Hi, I'd like you to take on a small six-axis robot arm for us. The buyers are technical colleges and small workshops that teach on the arm by day and run real jobs on it, and they do their own repairs. We expect to sell about 300 a year. It has to carry 5 kg and reach 710 mm to the wrist centre. No axis should be slower than 270°/s, and it should come back to a taught point within 0.05 mm. Two people must be able to lift it onto a bench, so keep it under 45 kg. The drives live in a separate cabinet on single-phase 220 V, 1,600 W in total.

Their benches already have four M10 threads on a 180 mm square. Their grippers use the screw holes, pin hole and 20 mm centre bore of ISO 9409-1-31.5-4-M5. Please include a simple tool for lessons that lifts smooth wooden blocks up to 0.7 kg; there is 5 bar air at the bench. Gripper signals and air should be available near the wrist, and the motor wiring mustn't hang outside where it gets snagged. The rooms have dust, chips and some oil mist.

Learners will crash it. If it runs into the end of its travel at full speed with 5 kg on, I can accept replacing a few cheap bits, but not a broken arm or one that drops. It mustn't sag when the power goes, and it must still know where it is the next morning. A technician with ordinary hand tools should be able to change a motor or any other wearing part on site. Aim for a build cost of about €10,000 without the cabinet.

## Design

**What the joints must hold**

The worst static case is the arm stretched out level. From the shoulder axis J2 the tool face is then about 766 mm away, so 5 kg asks 5 × 9.81 × 0.766 = 38 N m. My estimate of the links adds about 70, which makes roughly 110 N m at J2. The elbow J3 sees about 40 N m.

The 0.05 mm settles the gearing. One arcminute of play at J2 moves the wrist 680 × 0.00029 = 0.2 mm, so planetary gearboxes are out. I take strain-wave reducers with their own crossed-roller output bearings, although they are costly.

J2 gets a 600 W servo of 1.91 N m with a top speed of 5,000 rpm. At 120:1 it would reach only 250°/s. At 80:1 and 75 % efficiency it would give 115 N m, which leaves next to nothing over the 110. At 100:1 it gives 143 N m, of which the reducer allows 140, and 300°/s. The other joints follow the same way:

- J1 turns about a vertical axis and only accelerates. Its peak is 178 N m. On an estimated 7.1 kg m² of stretched arm that is 25 rad/s², so full speed takes about 0.26 s.
- J3 has 400 W through 80:1. The motor could give 76 N m, but the reducer limits it to 61, against 40.
- J4 and J5 carry the load 86 mm off their axes when the wrist is bent, about 5 N m. They have 20 and 10.
- J6 has 6 N m. 5 kg held 110 mm off its axis asks 5.4.

The motors add up to 600 + 2 × 400 + 100 + 2 × 50 = 1,600 W, exactly the supply's figure, before losses.

**Where the motors go**

J2's motor sits on its own axis. It is 132 mm long and reaches from 17 mm on one side of the centre plane to 115 mm on the other. That makes the upper arm lopsided, 120 mm to one side and 100 to the other, and the thick side also takes the harness.

A motor on the J3 axis would stand about 190 mm out from the centre plane. I put it midway up the arm instead, with a belt over 190 mm. At J1 and J4 the cables need the middle of the joint, so both have hollow reducers with the motor beside them on a belt. The J5 and J6 motors are 84 mm long. On the wrist, which is 64 wide, they would stick out, but they lie across the 120 mm forearm. J6's drive then turns a shaft on the J5 axis and goes through mitre gears. Their backlash lies ahead of the 50:1 reducer, which divides it by 50. The price is that the J6 motor must also turn whenever J5 moves.

The upper arm holds shoulder and elbow from both sides. A single cheek would be simpler, but the output bearings would carry all the tilting. A one-piece fork can't be assembled, because the shoulder's idle journal reaches 83 mm from the centre plane while the gap between the cheeks ends at 61, and its 123.5 mm flange can't follow through the 115 mm bearing seat. So the second cheek is a separate side support on four M8. It centres on the J2 journal, and one dowel in a slot sets its angle. The J3 idle bearing has its own housing, which floats 0.25 mm on its screws, settles on the journal and is then tightened. Nothing has to be reamed at assembly.

**Castings and the €10,000**

The links are hollow and full of bosses. At 300 a year, dies for nine different castings would eat the budget, and billet would mostly become chips. I choose sand castings in A356, with 1.1° of draft and 2 mm of stock on machined faces. The six link castings have outer walls of 7 to 8 mm and are heat treated to T6. The wrist body is small and all bores, so it is milled from 6061.

The elbow cover is sintered nylon, because a mould wouldn't pay. Most motor plates are laser-cut steel. One wrist plate serves two motors, and one forearm cover fits both sides. The J2 to J4 journals and the input shafts are C45, ground on their seats. Bearing caps are turned with pilot and bearing bore in one chucking, so that the two are concentric.

The J3 and J5 input bearings take 142 and 80 N from their belts. With catalogue ratings of 2.89 and 1.25 kN that is (2,890 / 142)³ million turns, or 47,000 hours at 3,000 rpm, and 21,000 hours for J5.

**Crashes**

J2 is the hard one. I estimate 7.94 kg m² with the rotor, so at 300°/s it carries ½ × 7.94 × 5.24² = 109 J, and gravity brings it to about 120. The castings meet 9.1° past the forward limit. Stopping within some 6 mm at a radius of 56 mm needs a mean force near 20 kN. A rubbery buffer whose force climbs from zero would end near 40 kN.

A soft metal block pushes back much more evenly. Mine is 1050-H14 bar, 12 × 12 × 27.5 mm, which yields at 144 mm² × 110 MPa = 15.8 kN and ends near 24 kN. One sits on each side of a steel dog that runs in a curved track. A polyurethane buffer holds both blocks and takes the light touches. J3 has the same arrangement with 12 × 8 bar. J1 has room outside, so there a padded mild-steel post bends. Blocks, buffers, pad and post are the cheap bits.

**Cables, dirt and power cuts**

One connector at the rear carries all the wiring, and air has its own fitting above it. The harness climbs through J1, passes under the J2 motor, runs up the thick cheek and goes on through the elbow and J4. A signal socket and an air port sit on top of the forearm. The lines are loose, greased bundles. J1 twists them 165° over 240 mm, about 690° per metre, and J4 about 730°. That is the part I trust least.

Every motor has a brake. J2's holds 1.9 × 100 = 190 N m against 110. The encoders are absolute and kept alive by two lithium cells on a lid at the rear. Covers sit on rubber gaskets, and lip seals and O-rings close the gear rooms.

**Building and mending it**

I build from the base upward: deck, shoulder with the J1 reducer, J1 motor from below, J2 drive, upper arm, elbow, side support, forearm, wrist. The looms are threaded with bare contacts that click into their housings afterwards. The axes are zeroed with gauges before the covers close.

The J2 motor leaves sideways through the idle hub with its wave generator still on. The arm is first laid on its stop, and J2 is zeroed again afterwards. J3, J5 and J6 are reached under covers, and J4 from behind the elbow. Each motor takes its brake along, so before J3's motor or belt comes off, the upper arm must stand upright with the forearm resting on its lower stop. The J1 motor comes out from below, so the arm has to leave the bench. The J1 and J4 belts surround the harness, so changing one means freeing the cable ends.

**Check against the brief**

- Payload: met for a load centred near the tool face, where each joint's lasting torque exceeds its static load. A long gripper leaves less for the workpiece. The motors' ratings assume open air, and J2 uses 110 of its motor's 143 N m, so how hot the motors get inside the closed castings must be worked out before release.
- Reach: met, 30 + 340 + √(338² + 40²) = 710 mm.
- Speed: met for short moves; J2 is slowest, with 300°/s at its motor's top speed.
- Repeatability of 0.05 mm: to be tested.
- Mass: met, about 40.6 kg with tool and plug, against 45.
- Supply: met only with a cap in the control, which isn't set up yet. The motors' ratings alone add up to 1,600 W, and the losses and the brakes' 6 × 0.35 A × 24 V = 50 W come on top. The control must therefore hold the cabinet's whole draw to 1,600 W, which slows hard starts: near full speed, J1's peak alone asks 178 × 6.54 / 0.75 = 1,550 W of its motor, before losses. The 270°/s stays. With J2 to J6 all turning at it against their static loads, the motors give (110 + 40 + 5 + 5 + 5.4) × 4.71 / 0.75 = 1,040 W, which leaves 560 W for J1's friction, the losses and the brakes.
- Bench: met, four 11 mm holes on 180 mm.
- Grippers: met for tools that centre in the 20 mm bore and have a hole for the 5 mm pin, which stays in the flange. The face is a plain disc without the standard's 40 mm spigot.
- Block tool: a 24 mm cup at 0.6 bar gives 452 mm² × 0.06 = 27 N at best, against 7 N. Grip on wood is to be tested.
- Wiring: motor cables are inside, and signals and air reach the forearm. The lesson tool's air tube runs outside and limits J4 and J6 to a quarter turn. Harness life is to be tested.
- Dust and mist: to be tested. Bare steel on the casting would let mist in all round the base's bottom plate, so that has a gasket too. It is of sponge rubber, because only four screws press it. Gasket, plate and screw heads take 1 + 2 + 4 = 7 mm, and the seat is 8 mm deep, so the heads stay clear of the bench.
- Crash: missed at J4 and J5, to be tested at J1 to J3. Coasting, J2 should stop about 7.2° past its limit. With the drive still pushing it needs about 8.5° of the 9.1°, and J3 about 6.6° of its 7.0°; a softer bar or heavier links than I estimate could use up the rest, so a sample of each bar must be crushed and the links weighed first. A hit can also damage the J1, J2 or J3 reducer, which isn't a cheap bit, so it must be checked afterwards. If one at J2 or J3 breaks, the arm drops, so the shock must be worked out against each reducer's limit, and the stopping way lengthened where needed, which at J2 and J3 must come off the joint's range. With its rotor's energy counted, J1 may end about 10° past its range. J4 to J6 have no mechanical stops, only limits in the control, so the target is missed there if a limit fails. J4 and J5 must get buffered stops, which leaves J4 less than a full turn; J6 only winds up the tool's outside lines. Where the two stops fit, and how much energy they must take with the rotors' share, is still to be worked out.
- Power cut: the brakes hold all six axes, J3 with 1.3 × 80 = 104 N m against 40, and J4 to J6 with at least 0.32 × 50 = 16 against 5.4; how far the arm sinks before they close is to be tested.
- Position overnight: met while the cells last; how long that is must still be reckoned from the encoders' standby current. They are changed one at a time, or with the drives on.
- Repairs on site: met for motors and belts, but slow for the J1 motor and for the J1 and J4 belts, and a new J2 motor needs its pilot ring bonded on first. A reducer can be unbolted, but every link beyond it comes off first, and the same goes for the J2 stop's blocks. The pressed bearings and the shimmed mitre gears would need a press and a bench, so they are sold as ready-built units that screw in, such as the J4 cartridge and the wrist hub. These cost more, and some are reached only link by link, like the reducers. Each mitre gear is shimmed from its unit's flange, so it needs no fitting on site. The harness wears too. It is in two looms that part under the harness cover, but how a technician threads a new one through J1 or J4 with hand tools is still open, and needs a worked-out procedure.
- Cost: not costed, so the €10,000 stays open until the whole parts list is priced, which must come before release. Sand castings, laser-cut plates, the sintered cover and the shared pieces serve it.

The model that follows doesn't have the J4 and J5 stops yet, nor any stopping way lengthened for the reducers. Both are due before release.

design.py (build123d, millimetres) builds the pieces and their assembly, and ends with product, the parts list, where each made piece names the folder of its shop programs. Its other words: bodies: what moves as one, the first standing still; joins: how the copies of a body hold; joints: a tree, each at 0 in the pose drawn; flexible: thin and springy; couples: gears, screws, belts and cables; cables: drawn only; order: each copy with the way it comes from, and how far; show: about six seconds of the product at work; stands: false if it is held, hung or bolted down; mounted: what a wall, door or bench holds; hosted: borne by the machine named in part_of; part_of: the larger machine; in_place: wound, tied or threaded where it sits; yearly: how many are made in a year; spec: the ratings, loads, sizes and flows of such a product; drives: what moves each axis; tools: tool points with their payload; unit: two parts of one bought reducer or screw; tolerances: datums, sizes and fits that matter, by piece. Part 1 of 5:

FILE: design.py
"""Six-axis industrial robot arm, 5 kg payload and 710 mm reach, at home with a suction tool pointing down."""
import math
from collections import namedtuple
from functools import cache

from build123d import *


REAR, FAR, UP = Vector(1, 0, 0), Vector(0, 1, 0), Vector(0, 0, 1)
FRONT, NEAR, DOWN = -REAR, -FAR, -UP

Ring = namedtuple("Ring", "count m circle start", defaults=[0])
Turned = namedtuple("Turned", "outer inner edge", defaults=[(), 0.4])  # steps of (diameter, length) from z = 0
Pulley = namedtuple("Pulley", "teeth pitch bore")
Motor = namedtuple("Motor", "side stator brake rotor_d rotor_length shaft_d shaft_length pilot_d bolts")
Hat = namedtuple("Hat", "flange_d flange hub_d hub mesh_d flange_bolts hub_bolts pilot_d recess_d shaft_d bore shaft_span")
Cup = namedtuple("Cup", "flange_d flange body_d length out_d out mesh_d flange_bolts out_bolts pilot_d centre_d bore hub_span o_ring")
Key = namedtuple("Key", "width length floor z")
Dog = namedtuple("Dog", "radius half_angle heel sink height m bolt_r bolt_angle grip buffers web crush")  # buffers: their angles at the low and the high end of the range
Crush = namedtuple("Crush", "width height radius mitre")
Plug = namedtuple("Plug", "columns pitch nose body")  # two rows of crimp contacts
Cut = namedtuple("Cut", "kind points way size depth")

# ---------------------------------------------------------------- axes
SHOULDER_HEIGHT, SHOULDER_OFFSET = 375, 30
ARM_LENGTH, ELBOW_OFFSET, FOREARM_LENGTH, FLANGE_DISTANCE = 340, 40, 338, 86
J2 = Vector(-SHOULDER_OFFSET, 0, SHOULDER_HEIGHT)
J3 = J2 + UP * ARM_LENGTH
J4 = J3 + UP * ELBOW_OFFSET
J5 = J4 + FRONT * FOREARM_LENGTH
J6 = J5 + DOWN * FLANGE_DISTANCE
WRIST_BEND = 90
LINKS = ["base", "shoulder", "upper arm", "elbow", "forearm", "wrist", "flange"]
RANGES = {"J1": (-165, 165), "J2": (-125, 85), "J3": (-55, 185), "J4": (-190, 190),
          "J5": (WRIST_BEND - 115, WRIST_BEND + 115), "J6": (-360, 360)}

# ---------------------------------------------------------------- shop sizes
DRAFT, STOCK, LEAD_IN, GASKET, DRILL_POINT = 1.1, 2, 0.5, 1, 140
GASKET_SHEET = 1.2  # squeezed to GASKET
EDGE_BREAK = 0.3  # milled on the castings' cut edges that a hand meets, which are drawn sharp
PLAY, WIDE_PLAY, SLIP, TIGHT = 0.03, 0.12, 0.01, 0.008  # off a pilot, off the deck's, off a ground shaft or pilot, on a light press
SNUG = 0.004  # on a shaft in a small bearing: the middle of k5
ZERO_PIN, ZERO_KEY, ZERO_BLADE, BLANK_DEPTH = 4, 5, 3, 6.5  # the gauges that enter both links of a joint at home
PITCH = {3: 0.5, 4: 0.7, 5: 0.8, 6: 1, 8: 1.25, 10: 1.5}
CLEAR = {3: 3.4, 4: 4.5, 5: 5.5, 6: 6.6, 8: 9, 10: 11}
HEAD = {3: 5.5, 4: 7, 5: 8.5, 6: 10, 8: 13, 10: 16}
SOCKET = {3: 2.5, 4: 3, 5: 4, 6: 5, 8: 6, 10: 8}
COUNTERBORE = {3: 6.2, 4: 7.8, 5: 9.2, 6: 11, 8: 14.5, 10: 18}
WASHER = {4: (4.3, 9, 0.8), 5: (5.3, 10, 1)}

# ---------------------------------------------------------------- base
FOOT_SIDE, FOOT_HEIGHT, FOOT_BOLTS, FOOT_SEAT = 208, 18, 180, 13
RELIEF_WIDTH, RELIEF_HEIGHT, DATUM_PAD = 100, 4, (40, 3)
COLUMN_R, BASE_HEIGHT, BASE_WALL, BASE_LEDGE = 95, 205, 8, 16
BOX_WIDTH, BOX_BACK, BOX_EDGE = 135, 110, 10
SEAM = 228
BOTTOM_R, BOTTOM_SEAT, BOTTOM_SHEET, BOTTOM_TONGUE = 97, 8, 2, (106, 122)
PANEL, PANEL_MIDDLE, PANEL_SHEET, PANEL_WINDOW = (118, 162), 111, 3, (84, 126)
PLUG_HEIGHT, PLUG_BOLTS, PLUG_BODY, PLUG_WINDOW = 75, (103, 32), (93, 43), (82, 35)  # rectangular connector, size 16B
HOUSING_HEIGHT, HOOD_HEIGHT, GLAND_LENGTH, INSERT, INSERT_TAIL = 29, 76, 42, (78, 34), 12
CELL, CELL_ROWS, CELL_HEIGHT, CELL_CLIP = (14.3, 50.3), (-10, 10), 8.7, 0.35
LID, LID_HEIGHT, LID_SHEET, LID_BOLTS, LID_WINDOW = (84, 56), 146, 2, (74, 46), (62, 40)
BOARD, BOARD_BOLTS, BOARD_X, STANDOFF = (56, 84, 1.6), (48, 76), -42, 8
EARTH_POINT = Vector(0, -76, 16)
STOP_X, STOP_DEPTH, STOP_CORNER, STOP_PAD = 103, 18, 1, (19, 3)
STOP_FOOT, STOP_POST, STOP_ROOT, STOP_EDGE, STOP_SINK, STOP_BOLTS, STOP_GRIP = (72, 15), (12, 43), 4.5, 1.5, 4, 52, 6.8
STOP_LEAN = 180 - RANGES["J1"][1] - 1  # the pad lies flat on the dog one degree past the range
DOG, DOG_CORNER, DOG_NOSE, DOG_SEAT, DOG_BOSS = (22, 18, 19), 3.5, (11, 31), 76, 65
ZERO_PLATE, ZERO_SEAT, ZERO_HEIGHT = (20, 32, 3), 90, 196

# ---------------------------------------------------------------- shoulder
DRUM_R, DRUM_WALL, DRUM_TOP, DOME_MIDDLE, DOME_TOP = 90, 8, 274, (66, 288), 295
BARREL_R, BARREL_HALF, BARREL_WALL, NECK_HALF, NECK_BLEND = 68, 58.5, 8, 57, 6
NECK = ((J2.X, J2.Z, 61), (-92, 295, -30), (-50, 282, 12), (28, 282, 12))
NECK_HOLES = ((J2.X - 8, 299), (J2.X + 8, 299))
J1_SEAT, J1_FLOOR = 259, 274
J2_MOTOR_Y, J2_GEAR_Y, HUB_Y, SHOULDER_EARTH = 17, 31, -50, 36

# ---------------------------------------------------------------- upper arm, from J2
CHEEK = ((0, 0, 71), (-429, 205, 500), (0, ARM_LENGTH, 58), (-441, 212, -400))
BRIDGE = ((-10, 94, 22), (48, 94, 22), (48, 203, 22), (-10, 203, 22))
BRIDGE_ROOM = ((-4, 85.5, 6), (34, 85.5, 6), (51, 91, -10), (56.5, 108, 6), (56.5, 189, 6), (51, 206, -10),
               (34, 211.5, 6), (-4, 211.5, 6), (-21, 206, -10), (-18.5, 189, 6), (-18.5, 108, 6), (-21, 91, -10))
J3_BOSS = ((0, ARM_LENGTH, 53), (-38, 294, 8), (51, 294, 8))
J2_BOSS = ((0, 0, 66.5), (58, 40, 8), (0, 1, 66), (-55, 46, 5))
J2_TRACK_BOSS = ((0, 0, 66.5), (59, 64, 8), (-49, 64, 8))
J3_TRACK_BOSS = ((0, ARM_LENGTH, 53), (-35, 289, 8), (52, 289, 8))
CHEEK_Y, CHEEK_WALL, CHEEK_FLOOR, FAR_RIM, NEAR_RIM = 61, 7, 11, 85, 105
CHEEK_BEVEL, CHEEK_BEVEL_LINE = (19, 30, 16), ((-67, 60), (-56, 96))  # clears the shoulder's dome over the J2 stop's forward stroke
ARM_COVER_HEIGHT, ARM_COVER_EDGE, COVER_WALL, ARM_COVER_SEAT, RIM_INSET = 14, 12, 3.5, 6, 0.7
ARM_COVER_BOLTS = ((-63, 12), (-46, 107), (-34, 202), (-43, 296), (0, 391), (54, 317), (64, 207), (64, 99), (64, 0), (0, -64))
BRIDGE_BOLTS = ((-21, 91), (51, 91), (51, 206), (-21, 206))
BRIDGE_DOWEL, DOWEL, DOWEL_SLOT, JACKING_HOLES = (25, 215), (6, 16), (6.02, 9, 8), ((25, 80), (38, 218))
CLAMP_BOLTS, CLAMP_Y, CABLE_WINDOW, CABLE_WINDOW_D = ((30, 152), (30, 266)), -75, (14, 118), 44
CRADLE, CRADLE_BOLTS, SUPPORT_EARTH, SUPPORT_SEAT = (15, 192), ((-15, 41), (15, 41)), (48, 244), 84
RIM_HOLES, RIM_HOLE_ANGLE, CHEEK_SCREW = (68, -77), 222, (-35, 291)
J2_OUT_Y, J2_BOLT_Y, J3_MOTOR_Y, J3_GEAR_Y, J3_CAP_Y = 77, FAR_RIM, 70, 68, 76
# J2 and J3 each stop at a steel dog that is let into one link, and runs in a curved track of the other
# A polyurethane buffer (60 Shore D) sits astride each dog and takes the first touch. Each of its ends holds a soft aluminium block,
# which is crushed between dog and track end, and stops the loaded link before the castings meet.
J2_CRUSH, J3_CRUSH = Crush(12, 12, 56, 13.8), Crush(12, 8, 42, 9.4)
J2_DOG = Dog(57, 18, 2.8, 17, 31, 6, 59.3, 10, 26.8, (28, 28), 2, J2_CRUSH)
J3_DOG = Dog(42.5, 20, 0.8, 3, 12.5, 6, 39, 11, 12.5, (19, 19), 6, J3_CRUSH)
J2_DOG_LEAN = 15  # behind the plumb line, so that a cutter reaches both ends of the track beside the bridge
J2_DOG_BACK, J2_DOG_HOLLOW = 0.1, (46, 17, 5)  # play to the notch's outer wall, and room for a reducer screw's head
DOG_WIDTH, TRACK, TRACK_CORNER, TRACK_BACK, BUFFER, STOP_RUN, PINCH = 17.6, (19, 14.5), 2.7, 81, (17, 10), 0.5, 0.2
NOTCH_ROOM = 2.5  # on each side of a dog
TRACK_HOLE, TRACK_PLUG = 5, Turned(((5.3, 3), (7, 0.8)), (), 0.3)  # holes over a track have no thread, so that no screw reaches a dog
J2_ZERO, J3_ZERO = (0, 60.5), (-33, -19)  # pin holes, from each axis
J2_RING, J3_RING, RING_SHEET = (60, 24), (44, 20), 2  # steel rings under the heads of the output screws

# ---------------------------------------------------------------- elbow, from J3
ELBOW = ((0, 0, 88), (-110, 80, 8), (-110, 14.5, 8), (-45, -42, 8), (69, -42, 8))
ELBOW_ROOM = ((0, 0, 81), (-56, 75, 6), (-56, -26, 6), (-43, -37, 6), (66, -37, 6))
ELBOW_HALF, ELBOW_EDGE, ELBOW_WALL, ELBOW_FRONT, ELBOW_BACK = 50, 6, 7, -94, 49
ELBOW_BOSS_R, ELBOW_BOSS_FAR, ELBOW_BOSS_NEAR = 48, 57, 59
ELBOW_COVER_BOLTS, ELBOW_COVER_SEAT, PRINTED_WALL = ((-39, 58), (39, 58), (-39, -39), (39, -39)), 5, 2.5
J3_OUT_Y, J3_BOLT_Y, J4_GEAR_X, J4_MOTOR_X = 30, 24, -83, -21
ELBOW_HOLES, ELBOW_KEYWAY, J4_KEY_FLOOR = ((-66, 0), (-37, -10)), 22, 46.5
ELBOW_EARTH = Vector(40, 33, 40)
CARTRIDGE_SIDE, CARTRIDGE_CORNER, CARTRIDGE_FLANGE, CARTRIDGE_BOLTS = 88, 11, 9, Ring(4, 5, 102, 45)

# ---------------------------------------------------------------- forearm and wrist, from the wrist centre
FOREARM_BACK, FOREARM_TOP, FOREARM_RIM, FOREARM_WALL, NOSE_R = 243, 51, 47, 7, 41
TAPER_X, TAPER_R, FORK_HALF, FORK_ROOT = 96, 400, 33, 68
FOREARM_COVER_HEIGHT, FOREARM_COVER_EDGE, FOREARM_COVER_SEAT = 12, 8, 5
FOREARM_COVER_BOLTS = ((-35, 0), *((x, side * z) for x, z in ((-19, 29.5), (53, 42.5), (163, 45), (237, 28)) for side in (1, -1)))
SOCKET_X, SOCKET_SIDE, SOCKET_BOLTS, TOP_SEAT, AIR_PORT = 161, 36, 28, 49, (187, 26)
TRAY_FLOOR, LEDGE_Y, WINDOW_HALF, ROOT_HOLE = 41.5, 40, 28, 44
SHAFT_SEAT_X, SHAFT_BOLT_X, CABLE_HOLE = 224, 216, 16
FOREARM_EARTH = Vector(196, -LEDGE_Y, -35)
J5_KEYWAY = Vector(6, 30, 38.5)
J6_KEY_FLOOR = 31.7
J5_FLOAT = 0.3  # end room of the idle bearing's outer ring
WRIST_HALF, WRIST_FACE, WRIST_EDGE = 32, 46, 1.5
WRIST = ((0, 0, NOSE_R), (-29, 3 - WRIST_FACE, 3), (29, 3 - WRIST_FACE, 3))
BEVEL_BORE, BEVEL_SEAT, MITRE, MITRE_SCREW = 20, 17, (0.8, 20), 13.5
ISO_BOLTS, ISO_PIN, ISO_BORE = Ring(4, 5, 31.5, 45), 5, 20  # holes and H7 bore of ISO 9409-1-31.5-4-M5; tools centre in the bore of the plain disc
CUP_D, CUP_HEIGHT, EJECTOR, EJECTOR_DROP, EJECTOR_SEAT, EJECTOR_PORT = 24, 23, (28, 16, 11), 33, 20, 16

# ---------------------------------------------------------------- bought drive units
SERVO_600 = Motor(60, 82, 30, 32, 58, 14, 20, 50, Ring(4, 4, 70, 45))
SERVO_400 = Motor(60, 64, 30, 32, 40, 14, 25, 50, Ring(4, 4, 70, 45))
SERVO_100 = Motor(40, 48, 28, 20, 28, 8, 16, 30, Ring(4, 3, 46, 45))
SERVO_50 = Motor(40, 36, 28, 20, 16, 8, 16, 30, Ring(4, 3, 46, 45))
ENCODER_LENGTH, MOTOR_FLANGE = 20, {60: 8, 40: 5}
MOTOR_PLUGS, PLUG_OFFSETS = {1: Plug(4, 4.2, 9, 10), -1: Plug(3, 3, 7, 7)}, {1: 6.5, -1: -10}  # power: Mini-Fit Jr.; encoder: Micro-Fit 3.0
J1_GEAR = Hat(115, 24, 90, 20, 63, Ring(12, 4, 102, 15), Ring(16, 4, 77), 90, 46, 38, 29, (-6, 45))
J2_GEAR = Cup(107, 10, 86, 46, 64, 15, 62, Ring(10, 5, 96), Ring(8, 8, 42), 67, 20, 14, (-9, 6.5), 80)
J3_GEAR = Cup(93, 10, 72, 38, 52, 12, 50, Ring(8, 5, 82, 22.5), Ring(8, 6, 32), 56, 16, 11, (1, 13.5), 62)
J4_GEAR = Hat(80, 20, 60, 17, 43, Ring(12, 3, 74), Ring(16, 3, 54), 60, 32, 25, 19, (2.5, 56))
J5_GEAR = Hat(70, 11, 50, 10, 35, Ring(8, 3, 64, 22.5), Ring(8, 3, 44, 22.5), 0, 36, 12, 6, (3, 10))
J6_GEAR = Cup(84, 7, 58, 31, 48, 10, 34, Ring(4, 4, 72, 45), Ring(8, 3, 41, 22.5), 38, 0, 6, (0, 7), 44)
J1_PULLEY_BOLTS = Ring(4, 3, 33.5, 45)
BEARINGS = {"624": (4, 13, 5), "688": (8, 16, 5), "6901": (12, 24, 6), "6807": (35, 47, 7), "6809": (45, 58, 7), "6818": (90, 115, 13)}
LIP_SEALS = {10: (10, 16, 4), 14: (14, 24, 5), 45: (45, 58, 7), 50: (50, 70, 5), 90: (90, 115, 9)}
SPACERS = {"J3 tail spacer": (8.1, 14, 12.5), "J3 pulley spacer": (12.1, 15.5, 2), "J5 pulley spacer": (8.1, 10.5, 2)}
PRELOAD_WASHER, MITRE_SHIM = (12, 15.8, 0.7), (6, 12, 0.5)
BEARING_SHIM = (13, 15.8, 0.7)  # a wave generator thrusts both ways, so the J6 input shaft's bearings lie solid between lip and circlip
KEYS = {11: Key(4, 8, 3, 6), 14: Key(5, 10, 4, 13)}  # DIN 6885 A, by shaft
PULLEY_KEY = Key(5, 16, 4, 16)
CIRCLIP_GROOVE, CIRCLIP_WIDTH, CIRCLIP = {16: 16.8, 24: 25.2}, 1.1, 1  # grooves to DIN 472

# ---------------------------------------------------------------- belt stages (HTD 5M and 3M)
BELT_FORM = {5: dict(cord=0.57, groove=3, depth=2.2, tip_edge=0.5, face=10, width=9, back=1.7),
             3: dict(cord=0.38, groove=2, depth=1.35, tip_edge=0.25, face=7, width=6, back=1.2)}
PULLEY_RIM, SHAFT_FLAT, J1_PULLEY_HUB = 1.5, 0.5, (44, 13.5)
J1_DRIVER, J1_DRIVEN, J3_DRIVER, J3_PULLEY = Pulley(32, 5, 14), Pulley(32, 5, 27.5), Pulley(24, 5, 14), Pulley(24, 5, 11)
J4_DRIVEN, SMALL_PULLEY = Pulley(40, 3, 25), Pulley(25, 3, 8)
J1_CENTRES, J3_CENTRES, J4_CENTRES, J5_CENTRES, J6_CENTRES = 62.5, 190, 55.8, 105, 157.5
J3_LEAN, J4_LEAN = 4, 6
J1_MOTOR_Z, J1_WEB, J1_FEET, TENSION_Y, TENSION_SINK = 181, 6, (-14.5, 33), 17, 3.5
J1_PLATE, J3_PLATE, WRIST_PLATE, J4_SHEET = (-50, 35, 48), (64, 100, 4), (46, 78, 3), 4
J1_SLOTS = tuple((x, y) for x in (-36, -22) for y in (-42, 42))
J3_SLOTS = tuple((x, y) for x in (-22, 22) for y in (-42, 42))
J4_SLOTS = ((30, -23), (58, -23))
WRIST_SLOTS = tuple((x, y) for x in (-13, 13) for y in (-33.5, 33.5))
SLOT_TRAVEL = 3

# ---------------------------------------------------------------- harness
CABLE, HEAVY_CABLE, EARTH_WIRE, BRAKE_PAIR, AIR_TUBE, LANE, RIBBON_Y = 3.5, 4.5, 2.5, 1.6, 4, 4, -100
EARTH_LANE = (2.5, 2.2)  # column and row: on the outer row, between two cables
GRIP_BOLTS, GRIP_PILLAR, GRIP_SHEET = ((-46, -25), (-46, 25)), 140, 4
CLAMP_SHEET, CLAMP_WIDTH, CLAMP_FOOT, CLAMP_MIDDLE, CLAMP_SPAN, CLAMP_END, ELBOW_CLAMP = 2, 12, 5.5, 21, 28, 4.5, (42, -9)
CLAMP_SPACER, LINER_LENGTH, SQUEEZE = (3.2, 5, 12), 22.8, 0.5
CLAMP_OFFSET = CLAMP_FOOT + CLAMP_SHEET + CLAMP_SPACER[2] / 2
SLEEVE_TOP = 300
LINE_CONNECTORS = {"Encoder": Plug(9, 3, 7, 7), "Motor": Plug(6, 4.2, 9, 10), "Brake": Plug(3, 4.2, 9, 10), "Signal": Plug(6, 3, 7, 7)}
LINE_PLACES = {"Air": -31, "Encoder": -17, "Motor": -1.5, "Brake": 15.5, "Signal": 31}
AIR_UNION, SHROUD, LATCH = (9, 28), 1, (4, 3)
CRADLE_FOOT, CRADLE_GRIP, FINGER, BARB, CRADLE_PLAY = (50, 47, 4), 10, 1.5, 0.6, 0.15
GUIDE_R, GUIDE_LENGTH, GUIDE_ARC, GUIDE_FOOT, GUIDE_BOLTS = 33, 62, (-12, 150), (40.7, 8, 7), Ring(2, 3, 75, -20)
TIE = (11.5, 20.4, 1, 3.6)

# ---------------------------------------------------------------- turned pieces
DECK = Turned(((140 - WIDE_PLAY, 3), (2 * DRUM_R, SEAM - BASE_HEIGHT)), ((58, 13), (J1_GEAR.hub_d, 5), (93, 8)), 0.6)
DECK_BOLTS, GAUGE_ANGLE, GAUGE_HEIGHT = Ring(6, 8, 158, 30), 163, 20
SHOULDER_HUB = Turned(((100 - SLIP, 4), (123.5, 8.5), (90, 24.5)), ((64, 5), (82, 32)), 0.6)
J2_PILOT, J2_PILOT_SEAL, J2_PILOT_GROOVE = Turned(((63 - SLIP, 9),), ((SERVO_600.pilot_d, 9),)), 60, (60.6, 5.2, 2.2)
J3_HOUSING, J3_HOUSING_BOLTS, J3_FLOAT = Turned(((66, SUPPORT_SEAT - CHEEK_Y), (86, 3)), ((58 - 2 * TIGHT, 14), (52, 12))), Ring(4, 4, 77), 0.5
ELBOW_HUB = Turned(((88 - SLIP, 9), (45, 16)), ((38, 25),), 0.6)
SHOULDER_HUB_BOLTS, ELBOW_HUB_BOLTS = Ring(6, 4, 113), Ring(6, 4, 72)
J3_CAP = Turned(((32, 3.5), (56 - PLAY, 4.5), (93, 3), (32, 4)), ((24, 13.5), (20, 1.5)), 0.3)
J3_SHAFT = Turned(((8 + SNUG, 17.5), (11 - SLIP, 12), (14, 8.5), (12 + SNUG, 7.5), (11 - SLIP, 12)), (), 0.3)
J4_CARTRIDGE = Turned(((86 - PLAY, 22), (116, CARTRIDGE_FLANGE), (66, 16)), ((80, 3), (63, 28), (58 - 2 * TIGHT, 14), (52, 2)))
J4_SHAFT = Turned(((32 - PLAY, 1.8), (60, 5), (47, 6), (45, 20)), ((17.1, 32.8),))
J4_SHAFT_BOLTS = Ring(6, 5, 32)
J5_CAP = Turned(((36 - PLAY, 8.8), (52, 3), (22, 3)), ((16, 13.3), (13.5, 1.5)), 0.3)
J5_SHAFT = Turned(((4 + SNUG, 5), (6 + TIGHT, 12), (10, 9.5), (8 + SNUG, 5.5), (8 - SLIP, 10)), (), 0.3)
J6_HUB = Turned(((20 - PLAY, 14), (35 + TIGHT, 9.5), (38, 4.5)), ((16, 26.5), (13.5, 1.5)), 0.3)
J6_CROSS_SHAFT = Turned(((6 - SLIP, 10.5), (8 + SNUG, 8.5), (10, 13.5), (8 + SNUG, 5), (8 - SLIP, 10.5)), (), 0.3)
SEAT_RELIEF = (7.4, 1.5)  # the grinding wheel runs out here, between the seats of bearing and pulley
J6_CAP = Turned(((20 - PLAY, 19.5), (37.5, 5)), ((16, 23), (13.5, 1.5)), 0.3)
J6_SHAFT = Turned(((6 - SLIP, 10.5), (8 + SNUG, 8.5), (10, 10), (8 + SNUG, 10), (6 - SLIP, 6.8)), (), 0.3)
J6_HUB_BOLTS, J6_CAP_BOLTS = Ring(4, 3, 27, 45), Ring(2, 3, 28.5)
J1_SLEEVE, J4_SLEEVE = (25, 22, 116), (17, 14, 88)
TOOL_FLANGE = Turned(((68, 16),), ((59, 5), (J6_GEAR.out_d, 2), (12, 3), (ISO_BORE, 6)), 0.6)
TOOL_ADAPTER = Turned(((ISO_BORE - PLAY, 4), (44, 38), (20, 19)), (), 0.6)
TOOL_STEM = Turned(((8, 24), (6.4, 3), (13, 17), (8, 7)), (), 0.6)
STEM_ENTRY, STEM_PORT, STEM_NECK = 12, 36, (6, 4)


# ================================================================ places and patterns
def frame(origin, way=UP, across=None):
    """A plane that faces way."""
    return Plane(Vector(origin), x_dir=across or (REAR if abs(way.X) < 1e-6 else UP.cross(way) * math.copysign(1, way.X)), z_dir=way)


def at(origin, way=UP, across=None):
    return frame(origin, way, across).location


def spots(pairs, origin=(0, 0, 0), way=UP, across=None):
    return [frame(origin, way, across).from_local_coords((u, v, 0)) for u, v in pairs]


def polar(radius, degrees):
    return radius * math.cos(math.radians(degrees)), radius * math.sin(math.radians(degrees))


def ring(bolts, origin=(0, 0, 0), way=UP):
    return spots([polar(bolts.circle / 2, bolts.start + 360 * k / bolts.count) for k in range(bolts.count)], origin, way)


def corners(width, height):
    return [(u * width / 2, v * height / 2) for u in (-1, 1) for v in (-1, 1)]


def side_on(pairs, y):
    """Points of a side view, at depth y."""
    return [Vector(x, y, z) for x, z in pairs]


def shifted(points, by):
    return [p + by for p in points]


def length_of(shape):
    return sum(length for _, length in shape.outer)


def dog_bolts(dog, turn=0):
    return [polar(dog.bolt_r, 90 + turn + side * dog.bolt_angle) for side in (-1, 1)]


# ================================================================ machined features
def feature(kind, points, way, size, depth):
    return Cut(kind, [Vector(p) for p in (points if isinstance(points, list) else [points])], way, size, depth)


def faced(point, way):
    """A plane face: all that stands above it goes."""
    return feature("face", point, way, None, 0)


def bored(points, way, d, depth):
    return feature("bore", points, way, d, depth)


def fitted(point, way, d, depth):
    """An H7 bore with a lead-in."""
    return feature("fit", point, way, d, depth)


def spotfaced(points, way, d, height):
    """A round seat whose floor lies at the points."""
    return bored(shifted(feature("bore", points, way, d, height).points, way * height), way, d, height)


def pocketed(point, way, size, height):
    """A pocket (width, length, corner radius) whose floor lies at the point."""
    return feature("pocket", Vector(point) + way * height, way, size, height)


def lead_in_at(point, way, d):
    """A chamfer at the far mouth of a fitted bore."""
    return feature("lead", point, way, d, LEAD_IN)


def stop_track(axis, way, dog, low, high, turn=0):
    """The curved track in which a dog swings; the buffers meet its ends STOP_RUN past the joint's range."""
    before, beyond = (dog.half_angle + buffer + math.degrees(STOP_RUN / dog.radius) for buffer in dog.buffers)
    return feature("groove", axis, way, (dog.radius, TRACK[0], turn + low - 90 - before, turn + high - 90 + beyond, TRACK_CORNER), TRACK[1])


def dog_seat(axis, way, dog, play=0.05, back=NOTCH_ROOM, turn=0):
    """The notch whose ends take a dog's thrust."""
    half = dog.half_angle + math.degrees(play / dog.radius)
    return feature("groove", axis, way, (dog.radius + back - NOTCH_ROOM, DOG_WIDTH + 2 * NOTCH_ROOM, 90 + turn - half, 90 + turn + half, TRACK_CORNER), dog.sink)


def slotted(ends, way, width, slope, depth):
    """A straight slot between the centres of its round ends, whose flanks lean in by slope."""
    return feature("slot", ends, way, (width, slope), depth)


def zero_keyway(point, way, size, height):
    return pocketed(point, way, (*size, min(size) / 2 - 0.1), height)


def zero_hole(point, way, depth):
    """A pin hole whose mouth takes a blanking screw."""
    return [tapped(point, way, 6, BLANK_DEPTH), reamed(point, way, ZERO_PIN, depth)]


def drilled(points, way, d, depth):
    return feature("drill", points, way, d, depth)


def reamed(points, way, d, depth):
    return feature("ream", points, way, d, depth)


def tapped(points, way, m, depth):
    return feature("tap", points, way, m, depth)


def counterbored(points, way, m, sink, depth):
    return [bored(points, way, COUNTERBORE[m], sink), drilled(shifted(points, way * -sink), way, CLEAR[m], depth - sink + 0.5)]


def pilot_hole(cut):
    """Diameter and full depth of the drill for a hole."""
    if cut.kind == "tap":
        return round(cut.size - PITCH[cut.size], 1), cut.depth + 3 * PITCH[cut.size]
    return (cut.size - 0.2, cut.depth + 1) if cut.kind == "ream" else (cut.size, cut.depth)


def drill_tip(d):
    return d / 2 / math.tan(math.radians(DRILL_POINT / 2))


def revolved(points, edge=0):
    """A solid round z from a half section of (radius, z); edge rounds its corners."""
    with BuildPart() as solid:
        with BuildSketch(Plane.XZ) as section:
            with BuildLine():
                Polyline(*dict.fromkeys(points), close=True)
            make_face()
            if edge:
                fillet([corner for corner in section.vertices() if corner.X > edge], edge)
        revolve(axis=Axis.Z)
    return solid.part


def chips(cut):
    """What a feature takes away."""
    plane = frame(cut.points[0], cut.way)
    if cut.kind in ("face", "pocket", "groove"):
        with BuildPart() as waste:
            with BuildSketch(plane):
                if cut.kind == "face":
                    Rectangle(1200, 1200)
                elif cut.kind == "pocket":
                    RectangleRounded(*cut.size)
                else:
                    add(sector(*cut.size))
            extrude(amount=-cut.depth or 30, dir=cut.way)
        return [waste.part]
    if cut.kind == "slot":
        (width, slope), (start, end) = cut.size, (plane.to_local_coords(p) for p in cut.points)
        with BuildPart() as waste:
            with BuildSketch(plane):
                SlotCenterPoint((start + end) / 2, end, width)
            extrude(amount=-cut.depth, taper=slope)
        return [waste.part]
    r = cut.size / 2
    section = [(0, 0), (r, 0), (r, -cut.depth)]
    if cut.kind in ("fit", "ream", "lead"):
        section[1:2] = [(r + LEAD_IN, 0), (r, -LEAD_IN)]
    if cut.kind in ("bore", "fit", "lead"):
        section.append((0, -cut.depth))
    else:
        d, depth = pilot_hole(cut)
        section += [(d / 2, -cut.depth), (d / 2, -depth)] * (cut.kind != "drill") + [(0, -depth - drill_tip(d))]
    hole = revolved(section)
    return [at(p, cut.way) * hole for p in cut.points]


def machine(cuts):
    """Cuts the features from the part that is being built."""
    for cut in cuts:
        add(chips(cut), mode=Mode.SUBTRACT)


# ================================================================ shared shapes
def contour(circles, inset=0):
    """Lines and tangent arcs round circles (x, y, radius), anticlockwise; a negative radius is a hollow."""
    rounds = [(Vector(x, y), r - inset) for x, y, r in circles]
    pairs = list(zip(rounds, rounds[1:] + rounds[:1]))
    normals = [(b - a).normalized().rotate(Axis.Z, -math.degrees(math.acos((ra - rb) / (b - a).length))) for (a, ra), (b, rb) in pairs]
    with BuildSketch() as outline:
        with BuildLine():
            for ((a, ra), (b, rb)), n, following in zip(pairs, normals, normals[1:] + normals[:1]):
                Line(a + n * ra, b + n * rb)
                TangentArc(b + n * rb, b + following * rb, tangent=(-n.Y, n.X))
        make_face()
    return outline.sketch


def sector(radius, width, start, end, corner, heel=None):
    """A piece of a ring between two angles, with round corners; heel is another radius for the outer two."""
    with BuildSketch() as outline:
        with BuildLine():
            outer = CenterArc((0, 0), radius + width / 2, start, end - start)
            inner = CenterArc((0, 0), radius - width / 2, start, end - start)
            Line(outer @ 1, inner @ 1)
            Line(inner @ 0, outer @ 0)
        make_face()
        if heel:
            fillet(outline.vertices().sort_by_distance((0, 0, 0))[2:], heel)
        fillet(outline.vertices().sort_by_distance((0, 0, 0))[:2] if heel else outline.vertices(), corner)
    return outline.sketch


def box_outline(x0, x1, z0, z1, r):
    return (x0 + r, z0 + r, r), (x1 - r, z0 + r, r), (x1 - r, z1 - r, r), (x0 + r, z1 - r, r)


def lean(height):
    return abs(height) * math.tan(math.radians(DRAFT))


def slab(circles, y0, y1, inset=0, edge=0):
    """A side outline drawn from y0 to y1 with draft; edge rounds it at y1."""
    sections = [Plane.XZ.offset(-y) * contour(circles, inset + lean(y - y0)).face() for y in (y0, y1)]
    with BuildPart() as solid:
        loft(sections, ruled=True)
        if edge:
            fillet(solid.faces().sort_by(Axis.Y)[-1 if y1 > y0 else 0].edges(), edge)
    return solid.part


def slabs(circles, half, inset=0, edge=0):
    """Two slabs that part at y = 0."""
    return [slab(circles, 0, side * half, inset, edge) for side in (1, -1)]


def bosses(pairs, r, y0, y1):
    """Drafted round bosses of radius r at y0."""
    boss = Solid.make_cone(r, r - lean(y1 - y0), abs(y1 - y0))
    return [at(p, FAR if y1 > y0 else NEAR) * boss for p in side_on(pairs, y0)]


def rod(origin, way, d, length):
    return Solid.make_cylinder(d / 2, length, frame(origin, way))


def block(x0, x1, y0, y1, z0, z1, edge=0):
    solid = Solid.make_box(x1 - x0, y1 - y0, z1 - z0, Plane((x0, y0, z0)))
    return solid.fillet(edge, solid.edges()) if edge else solid


def stepped(steps, edge, inside=False):
    """The (radius, z) corners along stepped diameters, with every standing edge chamfered."""
    sign, z, points = -1 if inside else 1, 0, []
    for k, (d, length) in enumerate(steps):
        for other, end, way in ((k - 1, z, 1), (k + 1, z + length, -1)):
            proud = not 0 <= other < len(steps) or sign * (d - steps[other][0]) > 2 * edge
            points += [(d / 2 - sign * edge, end), (d / 2, end + way * edge)][::way] if proud else [(d / 2, end)]
        z += length
    return points


def turned(shape):
    bore = stepped(shape.inner, shape.edge, inside=True) or [(0, 0), (0, length_of(shape))]
    return revolved(stepped(shape.outer, shape.edge) + bore[::-1])


def pair_length(shaft):
    """Over both bearings of a mitre gear's shaft and the collar between them."""
    return 2 * BEARINGS["688"][2] + max(shaft.outer)[1]


def circlip_seat(cap):
    """Where a cap's circlip groove starts: one bearing, or a pair with its washer or shim, lies between it and the lip."""
    stack = {J3_CAP: BEARINGS["6901"][2] + 0.1, J5_CAP: BEARINGS["688"][2] + 0.1,
             J6_HUB: pair_length(J6_CROSS_SHAFT) + PRELOAD_WASHER[2], J6_CAP: pair_length(J6_SHAFT) + BEARING_SHIM[2]}
    return cap.inner[0][1] - stack[cap] - CIRCLIP


# ================================================================ base
DECK_Z = BASE_HEIGHT - DECK.outer[0][1]
GRIP_Z = DECK_Z - GRIP_PILLAR - GRIP_SHEET
FOOT_POINTS = spots(corners(FOOT_BOLTS, FOOT_BOLTS), (0, 0, FOOT_SEAT))
BOTTOM_BOLTS = corners(130, 130)
PANEL_BOLTS = [(side * PLUG_BOLTS[0] / 2, v) for side in (-1, 1) for v in (-73, 24, 73)]
PLUG_SPOTS = [(u, v + PLUG_HEIGHT - PANEL_MIDDLE) for u, v in corners(*PLUG_BOLTS)]
PANEL_SEAT = Vector(BOX_BACK, 0, PANEL_MIDDLE)
STOP_SEAT = Vector(STOP_X, 0, BASE_HEIGHT - STOP_SINK)
ZERO_BOLTS, DOG_BOLTS = ((-5, 0), (5, 0)), ((16.5, -4.5), (16.5, 4.5))
TENSION_POINTS = [Vector(BOX_BACK, side * TENSION_Y, J1_MOTOR_Z + J1_WEB / 2) for side in (-1, 1)]
FOOT_SEATS = [spotfaced(FOOT_POINTS, UP, COUNTERBORE[10], FOOT_HEIGHT - FOOT_SEAT)]
BASE_CUTS = [
    faced((0, 0, 0), DOWN),
    pocketed((0, 0, RELIEF_HEIGHT), DOWN, (FOOT_SIDE + 50, RELIEF_WIDTH, 11), RELIEF_HEIGHT),
    pocketed((0, 0, RELIEF_HEIGHT), DOWN, (RELIEF_WIDTH, FOOT_SIDE + 50, 11), RELIEF_HEIGHT),
    bored((0, 0, 0), DOWN, 2 * BOTTOM_R + 1, BOTTOM_SEAT),
    pocketed((BOTTOM_TONGUE[0] / 2, 0, BOTTOM_SEAT), DOWN, (BOTTOM_TONGUE[0] + 1, BOTTOM_TONGUE[1] + 1, 11), BOTTOM_SEAT),
    tapped(spots(BOTTOM_BOLTS, (0, 0, BOTTOM_SEAT)), DOWN, 4, 8),
    spotfaced(EARTH_POINT, DOWN, 20, STOCK + 1),
    tapped(EARTH_POINT, DOWN, 4, 8.5),
    reamed([(-FOOT_BOLTS / 2, 68, 0), (68, FOOT_BOLTS / 2, 0)], DOWN, 8, 10),
    faced((0, 0, BASE_HEIGHT), UP),
    fitted((0, 0, BASE_HEIGHT), UP, DECK.outer[0][0] + WIDE_PLAY, BASE_LEDGE + 1),
    bored((J1_CENTRES, 0, BASE_HEIGHT), UP, 26, 7),  # room for the motor's shaft while the belt is tensioned
    tapped(ring(DECK_BOLTS, (0, 0, BASE_HEIGHT)), UP, DECK_BOLTS.m, 13),
    pocketed(STOP_SEAT, UP, (STOP_DEPTH + 1, STOP_FOOT[0] + 0.2, TRACK_CORNER + 0.1), STOP_SINK),
    tapped([STOP_SEAT + way * STOP_BOLTS / 2 for way in (FAR, NEAR)], UP, 8, 15.2),
    drilled(shifted(FOOT_POINTS, DOWN * FOOT_SEAT), DOWN, CLEAR[10], FOOT_HEIGHT + 1),
    faced(PANEL_SEAT, REAR),
    pocketed(PANEL_SEAT + FRONT * (BASE_WALL + 1), REAR, (*PANEL_WINDOW, 7), BASE_WALL + 1),
    tapped(spots(PANEL_BOLTS + PLUG_SPOTS, PANEL_SEAT, REAR), REAR, 4, 10),
    *counterbored(TENSION_POINTS, REAR, 3, TENSION_SINK, BASE_WALL + 1),
    pocketed((-ZERO_SEAT, 0, ZERO_HEIGHT + 5), FRONT, (44, ZERO_PLATE[1], 7), 3),
    tapped(spots(ZERO_BOLTS, (-ZERO_SEAT, 0, ZERO_HEIGHT), FRONT), FRONT, 3, 6),
]


@cache
def base_skin():
    height = BASE_HEIGHT + 2 * STOCK
    with BuildPart() as skin:
        with BuildSketch(Plane.XY.offset(-STOCK)):
            RectangleRounded(FOOT_SIDE, FOOT_SIDE, 4)
        extrude(amount=FOOT_HEIGHT + STOCK, taper=DRAFT)
        with Locations((0, 0, -STOCK)):
            Cone(COLUMN_R, COLUMN_R - lean(height), height, align=(Align.CENTER, Align.CENTER, Align.MIN))
        fillet(skin.edges().filter_by_position(Axis.Z, FOOT_HEIGHT - 0.1, FOOT_HEIGHT + 0.1).sort_by(SortBy.LENGTH)[-1], 3)
        with BuildSketch(Plane.XY.offset(-STOCK)):
            with PolarLocations(FOOT_SIDE / 2, 2, start_angle=90, angular_range=180):
                Rectangle(2 * DATUM_PAD[1], DATUM_PAD[0])
        extrude(amount=FOOT_HEIGHT + STOCK, taper=DRAFT)
        add(rear_box(height))
        fillet([edge for edge in skin.edges(Select.NEW) if FOOT_HEIGHT - 1 < edge.center().Z < BASE_HEIGHT], 2.5)
    return skin.part


def rear_box(height):
    with BuildPart() as box:
        with BuildSketch(Plane.XY.offset(-STOCK)):
            Rectangle(BOX_BACK + STOCK + lean(height), BOX_WIDTH, align=(Align.MIN, Align.CENTER))
        extrude(amount=height, taper=DRAFT)
        fillet(box.edges().filter_by(Axis.X).group_by(Axis.Z)[-1], BOX_EDGE)
    return box.part


@cache
def base_room():
    ceiling, r = BASE_HEIGHT - BASE_LEDGE, COLUMN_R - BASE_WALL
    throat = (DECK.outer[0][0] + WIDE_PLAY) / 2 - STOCK
    with BuildPart() as room:
        add(revolved([(0, -20), (r, -20), (r - lean(ceiling), ceiling - 4), (r - lean(ceiling) - 4, ceiling),
                      (throat, ceiling), (throat, BASE_HEIGHT + 10), (0, BASE_HEIGHT + 10)]))
        add(block(0, BOX_BACK - BASE_WALL, -57, 57, -20, ceiling, edge=5))
        add(block(0, 93, -31, 31, ceiling - 10, BASE_HEIGHT - 5.5, edge=3))  # room for the motor's pulley
        add(block(-13, 13, -COLUMN_R, -68, EARTH_POINT.Z - STOCK, 30, edge=2), mode=Mode.SUBTRACT)  # lug for the earth screw
    return room.part


def make_base():
    with BuildPart() as base:
        add(base_skin())
        add(base_room(), mode=Mode.SUBTRACT)
        machine(FOOT_SEATS + BASE_CUTS)
    return base.part


GAUGE_WAY = Vector(*polar(1, GAUGE_ANGLE))

DECK_CUTS = [
    *counterbored(ring(J1_GEAR.hub_bolts), DOWN, J1_GEAR.hub_bolts.m, 4.5, DECK.inner[0][1]),
    tapped(spots(J1_SLOTS, (J1_CENTRES, 0, 0)) + spots(GRIP_BOLTS), DOWN, 5, 9.5),
    bored((J1_CENTRES, 0, 0), DOWN, 26, 5.5),  # room for the motor's shaft
    *counterbored(ring(DECK_BOLTS, (0, 0, length_of(DECK))), UP, DECK_BOLTS.m, 9, DECK.outer[1][1]),
]
DECK_GAUGE_HOLE = [tapped(GAUGE_WAY * DRUM_R + UP * GAUGE_HEIGHT, GAUGE_WAY, 6, 8)]


def make_j1_deck():
    with BuildPart() as deck:
        add(turned(DECK))
        machine(DECK_CUTS + DECK_GAUGE_HOLE)
    return deck.part


def make_harness_plate():
    with BuildPart() as plate:
        with BuildSketch():
            add(contour(((0, 0, 17), (*GRIP_BOLTS[1], 7), (*GRIP_BOLTS[0], 7))))
            Circle(J1_SLEEVE[1] / 2, mode=Mode.SUBTRACT)
            with Locations(*GRIP_BOLTS):
                Circle(CLEAR[5] / 2, mode=Mode.SUBTRACT)
        extrude(amount=GRIP_SHEET)
    return plate.part


def make_bottom_plate():
    with BuildPart() as plate:
        with BuildSketch():
            Circle(BOTTOM_R)
            RectangleRounded(*BOTTOM_TONGUE, 11, align=(Align.MIN, Align.CENTER))
            with Locations(*BOTTOM_BOLTS):
                Circle(CLEAR[4] / 2, mode=Mode.SUBTRACT)
            with Locations(*spots(corners(*BOARD_BOLTS), (BOARD_X, 0, 0))):
                Circle(4.2 / 2, mode=Mode.SUBTRACT)
        extrude(amount=BOTTOM_SHEET)
    return plate.part


def make_bottom_gasket():
    """Of sponge rubber, which the plate's four screws can press all round."""
    with BuildPart() as gasket:
        with BuildSketch():
            Circle(BOTTOM_R)
            RectangleRounded(*BOTTOM_TONGUE, 11, align=(Align.MIN, Align.CENTER))
            Circle(BOTTOM_R - 10, mode=Mode.SUBTRACT)
            RectangleRounded(BOTTOM_TONGUE[0] - 4, BOTTOM_TONGUE[1] - 8, 7, align=(Align.MIN, Align.CENTER), mode=Mode.SUBTRACT)
            with Locations(*BOTTOM_BOLTS):
                Circle(CLEAR[4] / 2, mode=Mode.SUBTRACT)
        extrude(amount=GASKET_SHEET)
    return gasket.part


LID_MIDDLE = (0, LID_HEIGHT - PANEL_MIDDLE, PANEL_SHEET)
AIR_INLET = (34, -4)
PANEL_CUTS = [tapped(spots(corners(*LID_BOLTS), LID_MIDDLE), UP, 3, PANEL_SHEET + 1.5), tapped((*AIR_INLET, PANEL_SHEET), UP, 6, PANEL_SHEET + 2.5)]


def make_rear_panel():
    with BuildPart() as panel:
        with BuildSketch():
            RectangleRounded(*PANEL, 6)
            with Locations((0, PLUG_HEIGHT - PANEL_MIDDLE)):
                RectangleRounded(*PLUG_WINDOW, 2, mode=Mode.SUBTRACT)
            with Locations(LID_MIDDLE[:2]):
                RectangleRounded(*LID_WINDOW, 2, mode=Mode.SUBTRACT)
            with Locations(*PANEL_BOLTS, *PLUG_SPOTS):
                Circle(CLEAR[4] / 2, mode=Mode.SUBTRACT)
        extrude(amount=PANEL_SHEET)
        machine(PANEL_CUTS)
    return panel.part


def make_panel_gasket():
    with BuildPart() as gasket:
        with BuildSketch():
            RectangleRounded(*PANEL, 6)
            RectangleRounded(*PANEL_WINDOW, 2, mode=Mode.SUBTRACT)
            with Locations(*PANEL_BOLTS, *PLUG_SPOTS):
                Circle(CLEAR[4] / 2, mode=Mode.SUBTRACT)
        extrude(amount=GASKET_SHEET)
    return gasket.part


HOLDER_BOLTS = ((-18, 0), (18, 0))


def make_battery_lid():
    with BuildPart() as lid:
        with BuildSketch():
            RectangleRounded(*LID, 4)
            with Locations(*corners(*LID_BOLTS), *HOLDER_BOLTS):
                Circle(CLEAR[3] / 2, mode=Mode.SUBTRACT)
        extrude(amount=LID_SHEET)
    return lid.part


def make_lid_gasket():
    with BuildPart() as gasket:
        with BuildSketch():
            RectangleRounded(*LID, 4)
            RectangleRounded(*LID_WINDOW, 2, mode=Mode.SUBTRACT)
            with Locations(*corners(*LID_BOLTS)):
                Circle(CLEAR[3] / 2, mode=Mode.SUBTRACT)
        extrude(amount=GASKET_SHEET)
    return gasket.part


def make_junction_board():
    with BuildPart() as board:
        with BuildSketch():
            Rectangle(*BOARD[:2])
            with Locations(*corners(*BOARD_BOLTS)):
                Circle(3.2 / 2, mode=Mode.SUBTRACT)
        extrude(amount=BOARD[2])
    return board.part


def stop_flank(x, inset=0):
    """Half the width of the stop pad, x from its middle."""
    slant = math.radians(STOP_LEAN)
    return (STOP_X + x) * math.tan(slant) - (DOG[1] / 2 + inset) / math.cos(slant)


STOP_HEADS = [Vector(side * STOP_BOLTS / 2, STOP_GRIP, STOP_DEPTH / 2) for side in (-1, 1)]
STOP_STEP = (STOP_FOOT[0] - STOP_POST[0]) / 2 + STOP_ROOT + 0.5
STOP_BLOCK_CUTS = [
    *(pocketed((side * (STOP_POST[0] + STOP_STEP) / 2, STOP_FOOT[1] + STOP_STEP / 2, -0.5), UP, (STOP_STEP, STOP_STEP, STOP_ROOT), STOP_DEPTH + 0.5)
      for side in (-1, 1)),
    *counterbored(shifted(STOP_HEADS, FAR * (STOP_FOOT[1] - STOP_GRIP)), FAR, 8, STOP_FOOT[1] - STOP_GRIP, STOP_FOOT[1]),
    tapped((0, STOP_POST[1], STOP_DEPTH / 2), FAR, 4, 7.5),
]


def stop_blank():
    with BuildSketch() as outline:
        Rectangle(STOP_FOOT[0], STOP_POST[1], align=(Align.CENTER, Align.MIN))
    return outline.sketch


def make_stop_block():
    with BuildPart() as stop:
        extrude(stop_blank(), amount=STOP_DEPTH)
        chamfer(stop.faces().sort_by(Axis.Z)[-1].edges(), STOP_EDGE)
        machine(STOP_BLOCK_CUTS)
    return stop.part


DOG_OUTLINE = [(x, side * (DOG[1] / 2 - r), r) for x, side, r in (
    (STOP_CORNER, -1, STOP_CORNER), (DOG[0] - DOG_CORNER, -1, DOG_CORNER), (DOG[0] - DOG_CORNER, 1, DOG_CORNER), (STOP_CORNER, 1, STOP_CORNER))]
DOG_CUTS = [
    pocketed((DOG_NOSE[0] + 15, 0, DOG[2]), UP, (30, 40, 7), DOG_NOSE[1] - DOG[2]),
    drilled(spots(DOG_BOLTS, (0, 0, DOG[2])), UP, CLEAR[5], DOG[2] + 0.5),
    zero_keyway((2.5, 0, DOG_NOSE[1] - 7), FRONT, (ZERO_BLADE, 24), 2.5),  # stands over the zero plate's notch
]


def make_stop_dog():
    with BuildPart() as dog:
        extrude(contour(DOG_OUTLINE), amount=DOG_NOSE[1])
        machine(DOG_CUTS)
    return dog.part


def arc_dog_outline(dog):
    return sector(dog.radius, DOG_WIDTH, 90 - dog.half_angle, 90 + dog.half_angle, 0.8, dog.heel)


def arc_dog_cuts(dog):
    mouths = spots(dog_bolts(dog), (0, 0, dog.height))
    if dog == J3_DOG:
        return [drilled(mouths, UP, CLEAR[dog.m], dog.height + 0.5)]
    return [*counterbored(mouths, UP, dog.m, dog.height - dog.grip, dog.height), bored((0, J2_DOG_HOLLOW[0], 0), DOWN, *J2_DOG_HOLLOW[1:])]


def arc_dog(dog):
    with BuildPart() as piece:
        extrude(arc_dog_outline(dog), amount=dog.height)
        machine(arc_dog_cuts(dog))
    return piece.part


def make_j2_stop_dog():
    return arc_dog(J2_DOG)


def make_j3_stop_dog():
    return arc_dog(J3_DOG)


def buffer_outline(dog):
    return sector(dog.radius, BUFFER[0], 90 - dog.half_angle - dog.buffers[0], 90 + dog.half_angle + dog.buffers[1], 2)


def crush_length(bar):
    return 2 * bar.radius * math.tan(math.radians(bar.mitre))


def crush_seats(dog):
    """The places of the two crush blocks in a buffer."""
    return [Rot(0, 0, side * (dog.half_angle + dog.crush.mitre)) * Pos(0, dog.crush.radius, dog.web) for side in (-1, 1)]


def buffer_cuts(dog):
    """The notch pinches the dog's ends, and two slots the crush blocks. The heads of the dog's screws stand in holes of the web, which at J3 open inward."""
    depth, reach = BUFFER[1] - dog.web, crush_length(dog.crush) / 2 + 3
    heads, head_d = spots(dog_bolts(dog), (0, 0, dog.web)), HEAD[dog.m] - PINCH
    holes = [bored(heads, UP, head_d, dog.web + 0.5)]
    if dog == J3_DOG:
        mouths = spots(dog_bolts(dog._replace(bolt_r=dog.radius - BUFFER[0] / 2)), (0, 0, dog.web))
        holes += [slotted([head, mouth], UP, head_d, 0, dog.web + 0.5) for head, mouth in zip(heads, mouths)]
    slots = [slotted([(seat * Pos(end * reach, 0, depth)).position for end in (-1, 1)], UP, dog.crush.width - PINCH, 0, depth) for seat in crush_seats(dog)]
    return [dog_seat((0, 0, BUFFER[1]), UP, dog._replace(sink=depth), play=-PINCH / 2), *holes, *slots]


def stop_buffer(dog):
    with BuildPart() as buffer:
        extrude(buffer_outline(dog), amount=BUFFER[1])
        machine(buffer_cuts(dog))
    return buffer.part


def make_j2_stop_buffer():
    return stop_buffer(J2_DOG)


def make_j3_stop_buffer():
    return stop_buffer(J3_DOG)


def crush_block(bar):
    """Bar, mitred to lie flat on the dog and on the track's end. No harder grade will do, and it is renewed after a hit"""
    with BuildPart() as crush:
        with BuildSketch():
            Trapezoid(crush_length(bar) + bar.width * math.tan(math.radians(bar.mitre)), bar.width, 90 - bar.mitre, rotation=180)
        extrude(amount=bar.height)
    return crush.part


def make_j2_crush_block():
    return crush_block(J2_CRUSH)


def make_j3_crush_block():
    return crush_block(J3_CRUSH)


STOP_END = STOP_DEPTH / 2 - STOP_CORNER
STOP_OUTLINE = [(x, side * stop_flank(x, STOP_CORNER), STOP_CORNER) for x, side in ((-STOP_END, -1), (STOP_END, -1), (STOP_END, 1), (-STOP_END, 1))]
STOP_PAD_CUTS = [
    pocketed((0, 0, STOP_PAD[1]), UP, (STOP_DEPTH + 14, STOP_POST[0] - PINCH, STOP_ROOT), STOP_PAD[0] - STOP_PAD[1]),
    drilled((0, 0, STOP_PAD[1]), UP, CLEAR[4], STOP_PAD[1] + 0.5),
]


def make_stop_pad():
    with BuildPart() as pad:
        extrude(contour(STOP_OUTLINE), amount=STOP_PAD[0])
        machine(STOP_PAD_CUTS)
    return pad.part


def make_zero_plate():
    width, height, sheet = ZERO_PLATE
    with BuildPart() as plate:
        with BuildSketch():
            with Locations((0, 7)):
                RectangleRounded(width, height, 2)
            with Locations((0, 7 + height / 2)):
                SlotOverall(10, ZERO_BLADE, rotation=90, mode=Mode.SUBTRACT)
            with Locations(*ZERO_BOLTS):
                Circle(CLEAR[3] / 2, mode=Mode.SUBTRACT)
        extrude(amount=sheet)
    return plate.part


# ================================================================ shoulder
SKIRT = SEAM + 1
DOG_ORIGIN = Vector(-DOG_SEAT, 0, SKIRT + 1)
J2_DOG_SEAT, SHOULDER_EARTH_POINT = J2 + FAR * (BARREL_HALF - J2_DOG.sink), J2 + (0, J2_MOTOR_Y, -SHOULDER_EARTH)
LIFT_PAD, LIFT_Y, LIFT_BOLTS = (42, 16, 7), 87, ((-10, J1_SEAT), (10, J1_SEAT))
SHOULDER_CUTS = [
    faced((0, 0, SKIRT), DOWN),
    spotfaced((0, 0, J1_SEAT), DOWN, J1_GEAR.flange_d + 9, STOCK + 1),
    fitted((0, 0, J1_SEAT), DOWN, J1_GEAR.pilot_d, 3.5),
    fitted((0, 0, J1_SEAT + 3.5), DOWN, J1_SLEEVE[0] + 0.1, J1_FLOOR - J1_SEAT - 3),
    tapped(ring(J1_GEAR.flange_bolts, (0, 0, J1_SEAT)), DOWN, J1_GEAR.flange_bolts.m, 12),
    spotfaced(J2 + FAR * BARREL_HALF, FAR, 2 * BARREL_R + 2, STOCK + 1),
    bored(J2 + FAR * BARREL_HALF, FAR, J2_GEAR.flange_d + 1, BARREL_HALF - J2_GEAR_Y),
    fitted(J2 + FAR * J2_GEAR_Y, FAR, J2_GEAR.pilot_d, 3.5),
    fitted(J2 + FAR * (J2_GEAR_Y - 3.5), FAR, J2_PILOT.outer[0][0] + SLIP, J2_GEAR_Y - J2_MOTOR_Y - 1),
    tapped(ring(J2_GEAR.flange_bolts, J2 + FAR * J2_GEAR_Y, FAR), FAR, J2_GEAR.flange_bolts.m, 11),
    dog_seat(J2 + FAR * BARREL_HALF, FAR, J2_DOG, back=J2_DOG_BACK, turn=-J2_DOG_LEAN),
    tapped(spots(dog_bolts(J2_DOG, -J2_DOG_LEAN), J2_DOG_SEAT, FAR), FAR, J2_DOG.m, 15),
    reamed(shifted(side_on([J2_ZERO], BARREL_HALF), J2), FAR, ZERO_PIN, 8),
    spotfaced(J2 + NEAR * BARREL_HALF, NEAR, 2 * BARREL_R + 2, STOCK + 1),
    bored(J2 + NEAR * BARREL_HALF, NEAR, SHOULDER_HUB.outer[1][0] + 0.5, BARREL_HALF + HUB_Y),
    fitted(J2 + FAR * HUB_Y, NEAR, SHOULDER_HUB.outer[0][0] + SLIP, 13.5),
    tapped(ring(SHOULDER_HUB_BOLTS, J2 + FAR * HUB_Y, NEAR), NEAR, SHOULDER_HUB_BOLTS.m, 9),
    spotfaced(J2 + FAR * J2_MOTOR_Y, NEAR, 86, STOCK + 1),
    tapped(ring(SERVO_600.bolts, J2 + FAR * J2_MOTOR_Y, NEAR), NEAR, SERVO_600.bolts.m, 7.2),
    lead_in_at(J2 + FAR * J2_MOTOR_Y, NEAR, J2_PILOT.outer[0][0] + SLIP),
    tapped(SHOULDER_EARTH_POINT, NEAR, 4, 7.2),
    tapped(side_on(NECK_HOLES, -NECK_HALF), NEAR, 6, BLANK_DEPTH),
    *(pocketed(way * LIFT_Y + UP * J1_SEAT, way, LIFT_PAD, 4) for way in (FAR, NEAR)),
    *(tapped(side_on(LIFT_BOLTS, way.Y * LIFT_Y), way, 6, 8) for way in (FAR, NEAR)),
    pocketed(DOG_ORIGIN + UP * (DOG[0] + 0.2 - 15), FRONT, (DOG[1] + 0.1, 30, DOG_CORNER), DRUM_R - DOG_SEAT + 1),
    tapped(spots(DOG_BOLTS, DOG_ORIGIN, FRONT, UP), FRONT, 5, DOG_SEAT - DOG_BOSS + 2),
]


@cache
def shoulder_skin():
    with BuildPart() as skin:
        with BuildSketch(Plane.XZ):
            with BuildLine():
                Polyline((40, DOME_TOP), (0, DOME_TOP + 1.5), (0, SKIRT - 3 * STOCK), (DRUM_R, SKIRT - 3 * STOCK), (DRUM_R, DRUM_TOP))
                ThreePointArc((DRUM_R, DRUM_TOP), DOME_MIDDLE, (40, DOME_TOP))
            make_face()
        revolve(axis=Axis.Z)
        add(slabs(NECK, NECK_HALF, edge=6))
        fillet([edge for edge in skin.edges(Select.NEW) if edge.center().Z < DOME_TOP + 1], NECK_BLEND)
        for side in (1, -1):
            add(bosses([(J2.X, J2.Z)], BARREL_R, 0, side * (BARREL_HALF + STOCK)))
        halves = slabs(box_outline(-120, 120, SKIRT - 2 * STOCK, J2.Z + 100, 5), DRUM_R + 5)  # draft on the skirt's rim
        add(halves[0] + halves[1], mode=Mode.INTERSECT)
    return skin.part
